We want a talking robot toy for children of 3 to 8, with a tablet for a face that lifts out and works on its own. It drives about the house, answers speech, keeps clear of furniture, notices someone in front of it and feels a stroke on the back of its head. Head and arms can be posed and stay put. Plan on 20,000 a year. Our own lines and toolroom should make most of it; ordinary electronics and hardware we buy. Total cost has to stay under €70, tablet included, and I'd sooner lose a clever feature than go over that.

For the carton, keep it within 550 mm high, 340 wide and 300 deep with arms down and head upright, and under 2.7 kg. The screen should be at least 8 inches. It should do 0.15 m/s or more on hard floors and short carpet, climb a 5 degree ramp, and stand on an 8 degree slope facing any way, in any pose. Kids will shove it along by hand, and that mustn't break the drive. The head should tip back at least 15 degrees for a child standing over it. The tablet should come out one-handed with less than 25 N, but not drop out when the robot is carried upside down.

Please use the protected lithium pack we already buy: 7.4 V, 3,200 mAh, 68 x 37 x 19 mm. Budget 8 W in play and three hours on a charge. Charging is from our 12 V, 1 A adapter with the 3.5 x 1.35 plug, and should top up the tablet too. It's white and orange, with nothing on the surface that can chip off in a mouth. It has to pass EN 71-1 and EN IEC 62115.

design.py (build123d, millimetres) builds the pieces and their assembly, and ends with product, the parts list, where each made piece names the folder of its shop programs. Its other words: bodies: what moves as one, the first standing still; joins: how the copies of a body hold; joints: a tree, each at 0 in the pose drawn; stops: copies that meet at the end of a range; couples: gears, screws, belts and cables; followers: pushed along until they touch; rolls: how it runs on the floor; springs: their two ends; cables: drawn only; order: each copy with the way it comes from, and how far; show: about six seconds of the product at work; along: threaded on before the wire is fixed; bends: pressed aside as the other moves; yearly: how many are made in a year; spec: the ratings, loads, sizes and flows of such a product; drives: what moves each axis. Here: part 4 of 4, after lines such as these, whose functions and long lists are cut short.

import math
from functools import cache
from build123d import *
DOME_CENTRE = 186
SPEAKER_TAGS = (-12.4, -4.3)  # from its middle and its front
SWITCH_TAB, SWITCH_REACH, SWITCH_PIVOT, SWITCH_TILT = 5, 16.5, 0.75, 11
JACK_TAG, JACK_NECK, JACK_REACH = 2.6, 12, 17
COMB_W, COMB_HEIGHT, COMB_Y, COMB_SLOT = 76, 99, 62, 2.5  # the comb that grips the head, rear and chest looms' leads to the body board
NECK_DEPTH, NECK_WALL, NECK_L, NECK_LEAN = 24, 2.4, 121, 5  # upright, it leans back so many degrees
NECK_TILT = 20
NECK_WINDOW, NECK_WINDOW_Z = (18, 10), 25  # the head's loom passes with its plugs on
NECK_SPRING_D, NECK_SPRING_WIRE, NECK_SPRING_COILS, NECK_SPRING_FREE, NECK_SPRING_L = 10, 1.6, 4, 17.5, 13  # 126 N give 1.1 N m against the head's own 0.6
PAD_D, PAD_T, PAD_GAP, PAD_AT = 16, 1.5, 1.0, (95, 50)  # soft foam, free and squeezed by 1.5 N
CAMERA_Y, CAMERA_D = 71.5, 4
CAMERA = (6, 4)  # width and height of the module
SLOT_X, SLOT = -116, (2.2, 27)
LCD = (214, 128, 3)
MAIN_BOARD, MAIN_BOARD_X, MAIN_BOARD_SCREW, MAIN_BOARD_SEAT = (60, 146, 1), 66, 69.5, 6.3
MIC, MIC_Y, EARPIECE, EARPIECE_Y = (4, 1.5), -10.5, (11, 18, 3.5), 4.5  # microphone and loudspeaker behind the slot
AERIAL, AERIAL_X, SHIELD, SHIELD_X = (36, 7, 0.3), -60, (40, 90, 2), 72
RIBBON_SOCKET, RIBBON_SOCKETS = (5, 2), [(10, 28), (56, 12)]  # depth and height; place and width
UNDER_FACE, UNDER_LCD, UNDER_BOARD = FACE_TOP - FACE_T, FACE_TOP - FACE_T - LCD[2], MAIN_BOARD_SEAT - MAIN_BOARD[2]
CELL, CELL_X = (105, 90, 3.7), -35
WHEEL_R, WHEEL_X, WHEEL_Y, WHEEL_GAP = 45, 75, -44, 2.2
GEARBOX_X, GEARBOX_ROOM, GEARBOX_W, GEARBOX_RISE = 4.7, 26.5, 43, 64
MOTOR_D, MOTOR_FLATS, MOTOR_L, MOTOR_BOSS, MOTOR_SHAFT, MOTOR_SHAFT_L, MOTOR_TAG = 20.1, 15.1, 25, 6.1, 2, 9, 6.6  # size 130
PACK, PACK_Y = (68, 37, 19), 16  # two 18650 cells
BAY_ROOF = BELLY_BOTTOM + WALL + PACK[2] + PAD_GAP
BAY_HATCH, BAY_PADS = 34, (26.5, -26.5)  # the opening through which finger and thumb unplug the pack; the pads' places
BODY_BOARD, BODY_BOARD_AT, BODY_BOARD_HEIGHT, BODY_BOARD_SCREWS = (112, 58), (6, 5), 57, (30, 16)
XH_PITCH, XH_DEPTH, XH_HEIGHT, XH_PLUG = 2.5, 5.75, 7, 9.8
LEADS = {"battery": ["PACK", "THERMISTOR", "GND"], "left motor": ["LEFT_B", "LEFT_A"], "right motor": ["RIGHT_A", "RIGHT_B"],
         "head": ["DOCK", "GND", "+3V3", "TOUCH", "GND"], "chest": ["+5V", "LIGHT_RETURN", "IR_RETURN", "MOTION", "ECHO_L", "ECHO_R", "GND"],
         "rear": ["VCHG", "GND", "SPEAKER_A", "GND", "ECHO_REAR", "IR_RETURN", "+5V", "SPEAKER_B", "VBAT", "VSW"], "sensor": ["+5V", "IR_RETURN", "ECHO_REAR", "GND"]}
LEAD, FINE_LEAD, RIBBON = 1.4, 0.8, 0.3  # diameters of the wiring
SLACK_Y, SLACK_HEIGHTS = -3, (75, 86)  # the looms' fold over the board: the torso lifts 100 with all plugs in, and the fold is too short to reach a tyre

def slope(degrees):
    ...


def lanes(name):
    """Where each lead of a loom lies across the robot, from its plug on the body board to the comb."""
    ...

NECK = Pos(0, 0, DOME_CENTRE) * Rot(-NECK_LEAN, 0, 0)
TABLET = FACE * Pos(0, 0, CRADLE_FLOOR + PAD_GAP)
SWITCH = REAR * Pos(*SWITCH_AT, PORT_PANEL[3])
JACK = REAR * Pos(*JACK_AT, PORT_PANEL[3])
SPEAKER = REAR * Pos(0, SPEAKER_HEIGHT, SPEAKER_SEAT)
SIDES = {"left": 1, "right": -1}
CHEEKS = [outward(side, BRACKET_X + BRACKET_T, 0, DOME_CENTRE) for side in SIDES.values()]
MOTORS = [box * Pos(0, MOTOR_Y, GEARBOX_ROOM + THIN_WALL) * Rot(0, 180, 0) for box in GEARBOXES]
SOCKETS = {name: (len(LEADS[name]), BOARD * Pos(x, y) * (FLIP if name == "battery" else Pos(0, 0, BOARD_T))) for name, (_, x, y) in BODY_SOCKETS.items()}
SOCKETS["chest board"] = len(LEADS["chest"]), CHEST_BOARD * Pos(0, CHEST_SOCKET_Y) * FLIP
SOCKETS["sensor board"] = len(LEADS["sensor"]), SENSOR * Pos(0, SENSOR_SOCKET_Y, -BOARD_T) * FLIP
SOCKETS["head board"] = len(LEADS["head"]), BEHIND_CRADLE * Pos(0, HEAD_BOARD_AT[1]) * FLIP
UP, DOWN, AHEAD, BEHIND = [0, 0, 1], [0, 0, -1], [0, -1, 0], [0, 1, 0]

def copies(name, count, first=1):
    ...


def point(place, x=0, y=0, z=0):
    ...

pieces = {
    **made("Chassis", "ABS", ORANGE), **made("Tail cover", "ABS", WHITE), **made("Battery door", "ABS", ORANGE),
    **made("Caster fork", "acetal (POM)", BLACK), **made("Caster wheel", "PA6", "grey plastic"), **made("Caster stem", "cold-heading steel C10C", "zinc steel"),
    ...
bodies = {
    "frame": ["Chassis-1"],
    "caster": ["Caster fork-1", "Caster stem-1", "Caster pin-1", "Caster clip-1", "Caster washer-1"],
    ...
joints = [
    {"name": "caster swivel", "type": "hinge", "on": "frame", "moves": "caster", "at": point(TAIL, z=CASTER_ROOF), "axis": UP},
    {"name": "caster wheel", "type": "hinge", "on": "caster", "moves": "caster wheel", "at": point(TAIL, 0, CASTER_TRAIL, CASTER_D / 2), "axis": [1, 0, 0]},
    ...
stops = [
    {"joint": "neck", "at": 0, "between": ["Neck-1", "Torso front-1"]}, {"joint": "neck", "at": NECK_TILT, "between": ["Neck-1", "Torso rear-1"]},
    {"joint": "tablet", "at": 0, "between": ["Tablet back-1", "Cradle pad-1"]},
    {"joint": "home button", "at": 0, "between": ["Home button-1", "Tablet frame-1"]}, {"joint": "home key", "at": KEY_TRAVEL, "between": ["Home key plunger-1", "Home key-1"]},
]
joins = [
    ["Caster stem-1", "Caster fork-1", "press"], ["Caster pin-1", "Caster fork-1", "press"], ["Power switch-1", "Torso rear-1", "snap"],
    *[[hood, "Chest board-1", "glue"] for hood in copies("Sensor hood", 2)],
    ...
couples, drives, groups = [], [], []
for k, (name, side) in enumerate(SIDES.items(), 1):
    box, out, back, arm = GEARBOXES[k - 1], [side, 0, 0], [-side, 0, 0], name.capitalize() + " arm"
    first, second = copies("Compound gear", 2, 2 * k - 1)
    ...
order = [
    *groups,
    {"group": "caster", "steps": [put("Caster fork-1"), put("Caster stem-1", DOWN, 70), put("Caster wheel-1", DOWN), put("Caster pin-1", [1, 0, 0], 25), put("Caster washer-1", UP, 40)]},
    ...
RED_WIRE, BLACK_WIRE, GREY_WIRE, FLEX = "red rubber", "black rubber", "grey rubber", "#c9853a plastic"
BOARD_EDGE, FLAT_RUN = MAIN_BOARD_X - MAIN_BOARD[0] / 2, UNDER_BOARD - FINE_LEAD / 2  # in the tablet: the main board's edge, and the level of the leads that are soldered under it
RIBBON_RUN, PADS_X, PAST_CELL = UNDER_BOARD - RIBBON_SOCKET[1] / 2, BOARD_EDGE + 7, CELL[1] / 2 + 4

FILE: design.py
def cable(d, finish, *corners, body="frame", head_above=math.inf):
    """Straight runs between the corners, joined by bends of a little over three diameters' radius."""
    corners = [Vector(corner) for corner in corners]
    ways = [(b - a).normalized() for a, b in zip(corners, corners[1:])]
    stations = [(corners[0], ways[0])]
    for corner, before, after in zip(corners[1:], ways, ways[1:]):
        reach = 3.5 * d * slope(before.get_angle(after) / 2) + 0.3
        stations += [(corner - before * reach, before), (corner + after * reach, after)]
    stations.append((corners[-1], ways[-1]))
    return {"d": d, "finish": finish, "through": [["head" if at.Z > head_above else body, [round(v, 2) for v in at], [round(v, 3) for v in way]] for at, way in stations]}


def plug_end(name, pin, out=0):
    """Where a lead leaves a plug, counted from pin 1 as 0, or a point further out."""
    pins, place = SOCKETS[name]
    return Vector(point(place, (pin - (pins - 1) / 2) * XH_PITCH, 0, XH_PLUG + out))


def colour(net):
    return BLACK_WIRE if net == "GND" else RED_WIRE if net in ("PACK", "VCHG", "VBAT", "VSW", "DOCK", "+5V", "+3V3") else GREY_WIRE


def loom(name, pin, *corners, **more):
    """A lead from its plug on the body board, through the fold of slack and up through the comb, and on by the corners."""
    (x, y, z), (low, high) = plug_end(name, pin), SLACK_HEIGHTS
    return cable(LEAD, colour(LEADS[name][pin]), (x, y, z), (x, y, low), (x, SLACK_Y, low), (x, SLACK_Y, high), (x, COMB_Y, high), *corners, **more)


def to_rear(pin, end):
    return loom("rear", pin, (lanes("rear")[pin], COMB_Y, Vector(end).Z), end)


def to_chest(pin):
    """Over the gearboxes and under the neck."""
    before, height = plug_end("chest board", pin, 15), WHEEL_R + GEARBOX_RISE + GEARBOX_W / 2 + 15
    return loom("chest", pin, (lanes("chest")[pin], COMB_Y, height), (before.X, before.Y, height), before, plug_end("chest board", pin))


def to_head(pin):
    """Between the brackets, in at the neck's window, and up its inside."""
    before = plug_end("head board", pin, 7)
    in_neck = [point(NECK, before.X, y, z) for y, z in ((NECK_DEPTH, NECK_WINDOW_Z), (0, NECK_WINDOW_Z), (0, NECK_L + 5))]
    return loom("head", pin, (lanes("head")[pin], COMB_Y, COMB_HEIGHT + 15), *in_neck, before + Vector(DOWN) * 13, before, plug_end("head board", pin), head_above=DOME_CENTRE)


def to_pack(pin):
    """A turn of slack over the hatch lets the pack be drawn out before it is unplugged."""
    end, dip, under = plug_end("battery", pin), plug_end("battery", pin, 5.4), BODY_BOARD_HEIGHT - 4
    start, far, lane = -BAY_HATCH / 4, BODY_BOARD_SCREWS[0] - 9 - end.X, BAY_HATCH / 2 - 4 - end.X
    return cable(LEAD, colour(LEADS["battery"][pin]), (start, PACK_Y + lane - 3, BAY_ROOF - PAD_GAP), (start, PACK_Y + lane - 3, under), (far, PACK_Y + lane - 3, under),
                 (far, PACK_Y - lane, under), (end.X, PACK_Y - lane, under), (end.X, PACK_Y - lane, dip.Z), dip, end)


def to_motor(finish, name, pin, motor):
    start, tag = plug_end(name, pin), Vector(point(motor, 0, (2 * pin - 1) * MOTOR_TAG, -MOTOR_L - 2)) + Vector(BEHIND)
    return cable(LEAD, finish, start, (start.X, start.Y, tag.Z), tag + Vector(BEHIND) * 22, tag)


def in_tablet(d, finish, *corners):
    return cable(d, finish, *(point(TABLET, *corner) for corner in corners), body="tablet")


# Rails.
#   Pack, 7.4 V (6 to 8.4), 2.2 A at most: J1, which is reached through the battery bay, a resettable fuse of 2.6 A, the power switch on J2, then the rail VSW. The switch cuts the drives and all else but charge and dock.
#   Inlet, 12 V 1 A from a plug-in adapter at the rear socket: J2, a resettable fuse and a diode against wrong polarity. While it is live, a transistor holds the wheel driver asleep.
#   Charge, 8.4 V 0.56 A: LTC4002 from the inlet. It reads the pack's thermistor on J1, and stops outside 0 to 50 C or after three hours at full voltage.
#   Dock, 5 V 1 A: a second AP63205 from the inlet, through a resettable fuse. It charges the tablet with the switch on or off, and never from the pack.
#   5 V, 2 A: AP63205 from VSW; feeds the amplifier, the chest light and the infrared emitters.
#   3.3 V, 0.5 A: AMS1117 from 5 V; feeds the ESP32, the tilt sensor, the touch chip and the infrared receivers. The motion sensor has a quiet MCP1700 of its own on the chest board.
#   Tablet, 3.7 V, 1 A: its own cell, charged from the dock or by USB. It speaks to the body by radio.
# Loads and inputs.
#   Wheel motors: DRV8847 (0.7 A), pulsed to 6 V, by two leads of 0.33 mm2 from J4 and J5. It limits each to 0.5 A: 1.3 W in a held motor, and 1.4 m/s2 against the rotors' inertia, where 1.8 would rock the robot onto its skid.
#     The controller reads their speed, forward and backward, from the back voltage at both terminals, and stops them when one is held or the ADXL343 feels a tilt. They have no encoder or brake; the clutch slips only under a hand.
#   Loudspeaker, 8 ohm, 0.93 W at most: PAM8302A from the controller's DAC, by two leads from J2.
#   Chest light, two front infrared pairs and the motion sensor: two AO3400A, two analogue inputs and a digital one, by seven leads from J7.
#   Rear infrared pair: the same driver and a third analogue input, by four leads from J2. Each receiver rests at 2.3 V, and a wall at 200 draws it down by 0.15 V while the emitters flash.
#   Head board, with the dock's pins and the AT42QT1010 of the touch foil: by five leads from J9 through the neck.
# Each lead that is soldered to a tag wears a shrink sleeve, which is not drawn
TAGS = {"VCHG": point(JACK, 0, 0, -JACK_REACH), "GND": point(JACK, 0, -JACK_TAG, -JACK_REACH), "VBAT": point(SWITCH, SWITCH_TAB, 0, -SWITCH_REACH), "VSW": point(SWITCH, 0, 0, -SWITCH_REACH),
        "SPEAKER_A": point(SPEAKER, 2, *SPEAKER_TAGS), "SPEAKER_B": point(SPEAKER, -2, *SPEAKER_TAGS)}
SENSOR_PINS = range(3, 7)  # of the rear loom; each goes to the pin of its own name on the sensor board
cables = [
    *[to_pack(pin) for pin in range(len(LEADS["battery"]))], *[to_chest(pin) for pin in range(len(LEADS["chest"]))], *[to_head(pin) for pin in range(len(LEADS["head"]))],
    *[to_rear(pin, plug_end("sensor board", LEADS["sensor"].index(net)) if pin in SENSOR_PINS else TAGS[net]) for pin, net in enumerate(LEADS["rear"])],
    *[to_motor(finish, f"{name} motor", pin, motor) for name, motor in zip(SIDES, MOTORS) for pin, finish in enumerate((RED_WIRE, BLACK_WIRE))],
    *[in_tablet(RIBBON, FLEX, (BOARD_EDGE - 15, y, UNDER_LCD - RIBBON / 2), (BOARD_EDGE - 10, y, UNDER_LCD - RIBBON / 2), (BOARD_EDGE - 4, y, RIBBON_RUN), (BOARD_EDGE, y, RIBBON_RUN))
      for y in (RIBBON_SOCKETS[0][0], RIBBON_SOCKETS[1][0] - 3)],  # display and touch panel
    in_tablet(RIBBON, FLEX, *[(0, y, UNDER_FACE - CAMERA[1] - RIBBON / 2) for y in (CAMERA_Y, LCD[1] / 2 + 2)], *[(x, RIBBON_SOCKETS[1][0] + 3, RIBBON_RUN) for x in (6, BOARD_EDGE)]),  # camera
    in_tablet(FINE_LEAD, BLACK_WIRE, *[(AERIAL_X + x, MAIN_BOARD_SCREW, UNDER_FACE - AERIAL[2] - FINE_LEAD / 2) for x in (0, 6)],
              *[(AERIAL_X + x, MAIN_BOARD_SCREW, FLAT_RUN) for x in (16, 22)], (AERIAL_X + 38, PAST_CELL, FLAT_RUN), (PADS_X, PAST_CELL, FLAT_RUN)),  # aerial
]
for pole, finish in ((-1, RED_WIRE), (1, BLACK_WIRE)):
    pin = pole / 2
    cables += [
        in_tablet(FINE_LEAD, finish, *[(x, pole - CELL[1] / 4, FLAT_RUN) for x in (CELL_X + CELL[0] / 2, PADS_X)]),  # cell
        *[in_tablet(FINE_LEAD, finish, *[(x - pin * 1.7, y - run, UNDER_FACE - thick - FINE_LEAD / 2) for run in (0, 6)], (x - pin * 1.7, y - 18, FLAT_RUN),
                    *[(along, -lane - pin * 1.7, FLAT_RUN) for along in (x + 12 - pin, PADS_X)])
          for x, y, thick, lane in ((SLOT_X + 4, EARPIECE_Y, EARPIECE[2], PAST_CELL), (SLOT_X, MIC_Y, MIC[1], PAST_CELL + 3.6))],  # loudspeaker and microphone
    ]

product = {
    "name": "Talking toy robot with a removable tablet face",
    "yearly": 20000,
    "pieces": pieces, "bodies": bodies, "joins": joins, "joints": joints, "stops": stops, "couples": couples, "drives": drives, "cables": cables, "order": order,
    "followers": [{"joint": "home key", "between": ["Home key plunger-1", "Home button-1"], "toward": -1}],  # the key's dome brings the button back
    "springs": [{"copy": "Neck spring-1", "from": ["frame", point(CHEEKS[1])], "to": ["frame", point(CHEEKS[1], z=NECK_SPRING_L)]}],
    "bends": [[catch, "Tablet back-1"] for catch in copies("Tablet catch", 4)],
    "rolls": {"along": AHEAD, "wheels": [["left wheel", "Tyre-1"], ["right wheel", "Tyre-2"], ["caster wheel", "Caster wheel-1"]]},
    "show": [
        {"light": True, "seconds": 0.5},
        {"move": {"roll": 280}, "seconds": 1.6},
        {"move": {"neck": NECK_TILT, "left shoulder": 110, "right shoulder": 60}, "seconds": 1.2},
        {"move": {"left shoulder": 40, "right shoulder": 110}, "seconds": 0.8},
        {"move": {"tablet": 30}, "seconds": 0.6},
        {"move": {"tablet": 0}, "seconds": 0.6},
        {"move": {"neck": 0, "left shoulder": 0, "right shoulder": 0, "roll": 420}, "seconds": 1.2},
    ],
    "spec": {"size": [301, 295, 500], "grams": 2200, "volts": 7.4, "watts": 7, "run_hours": 3},  # the controller holds the mean draw to 7 W
}
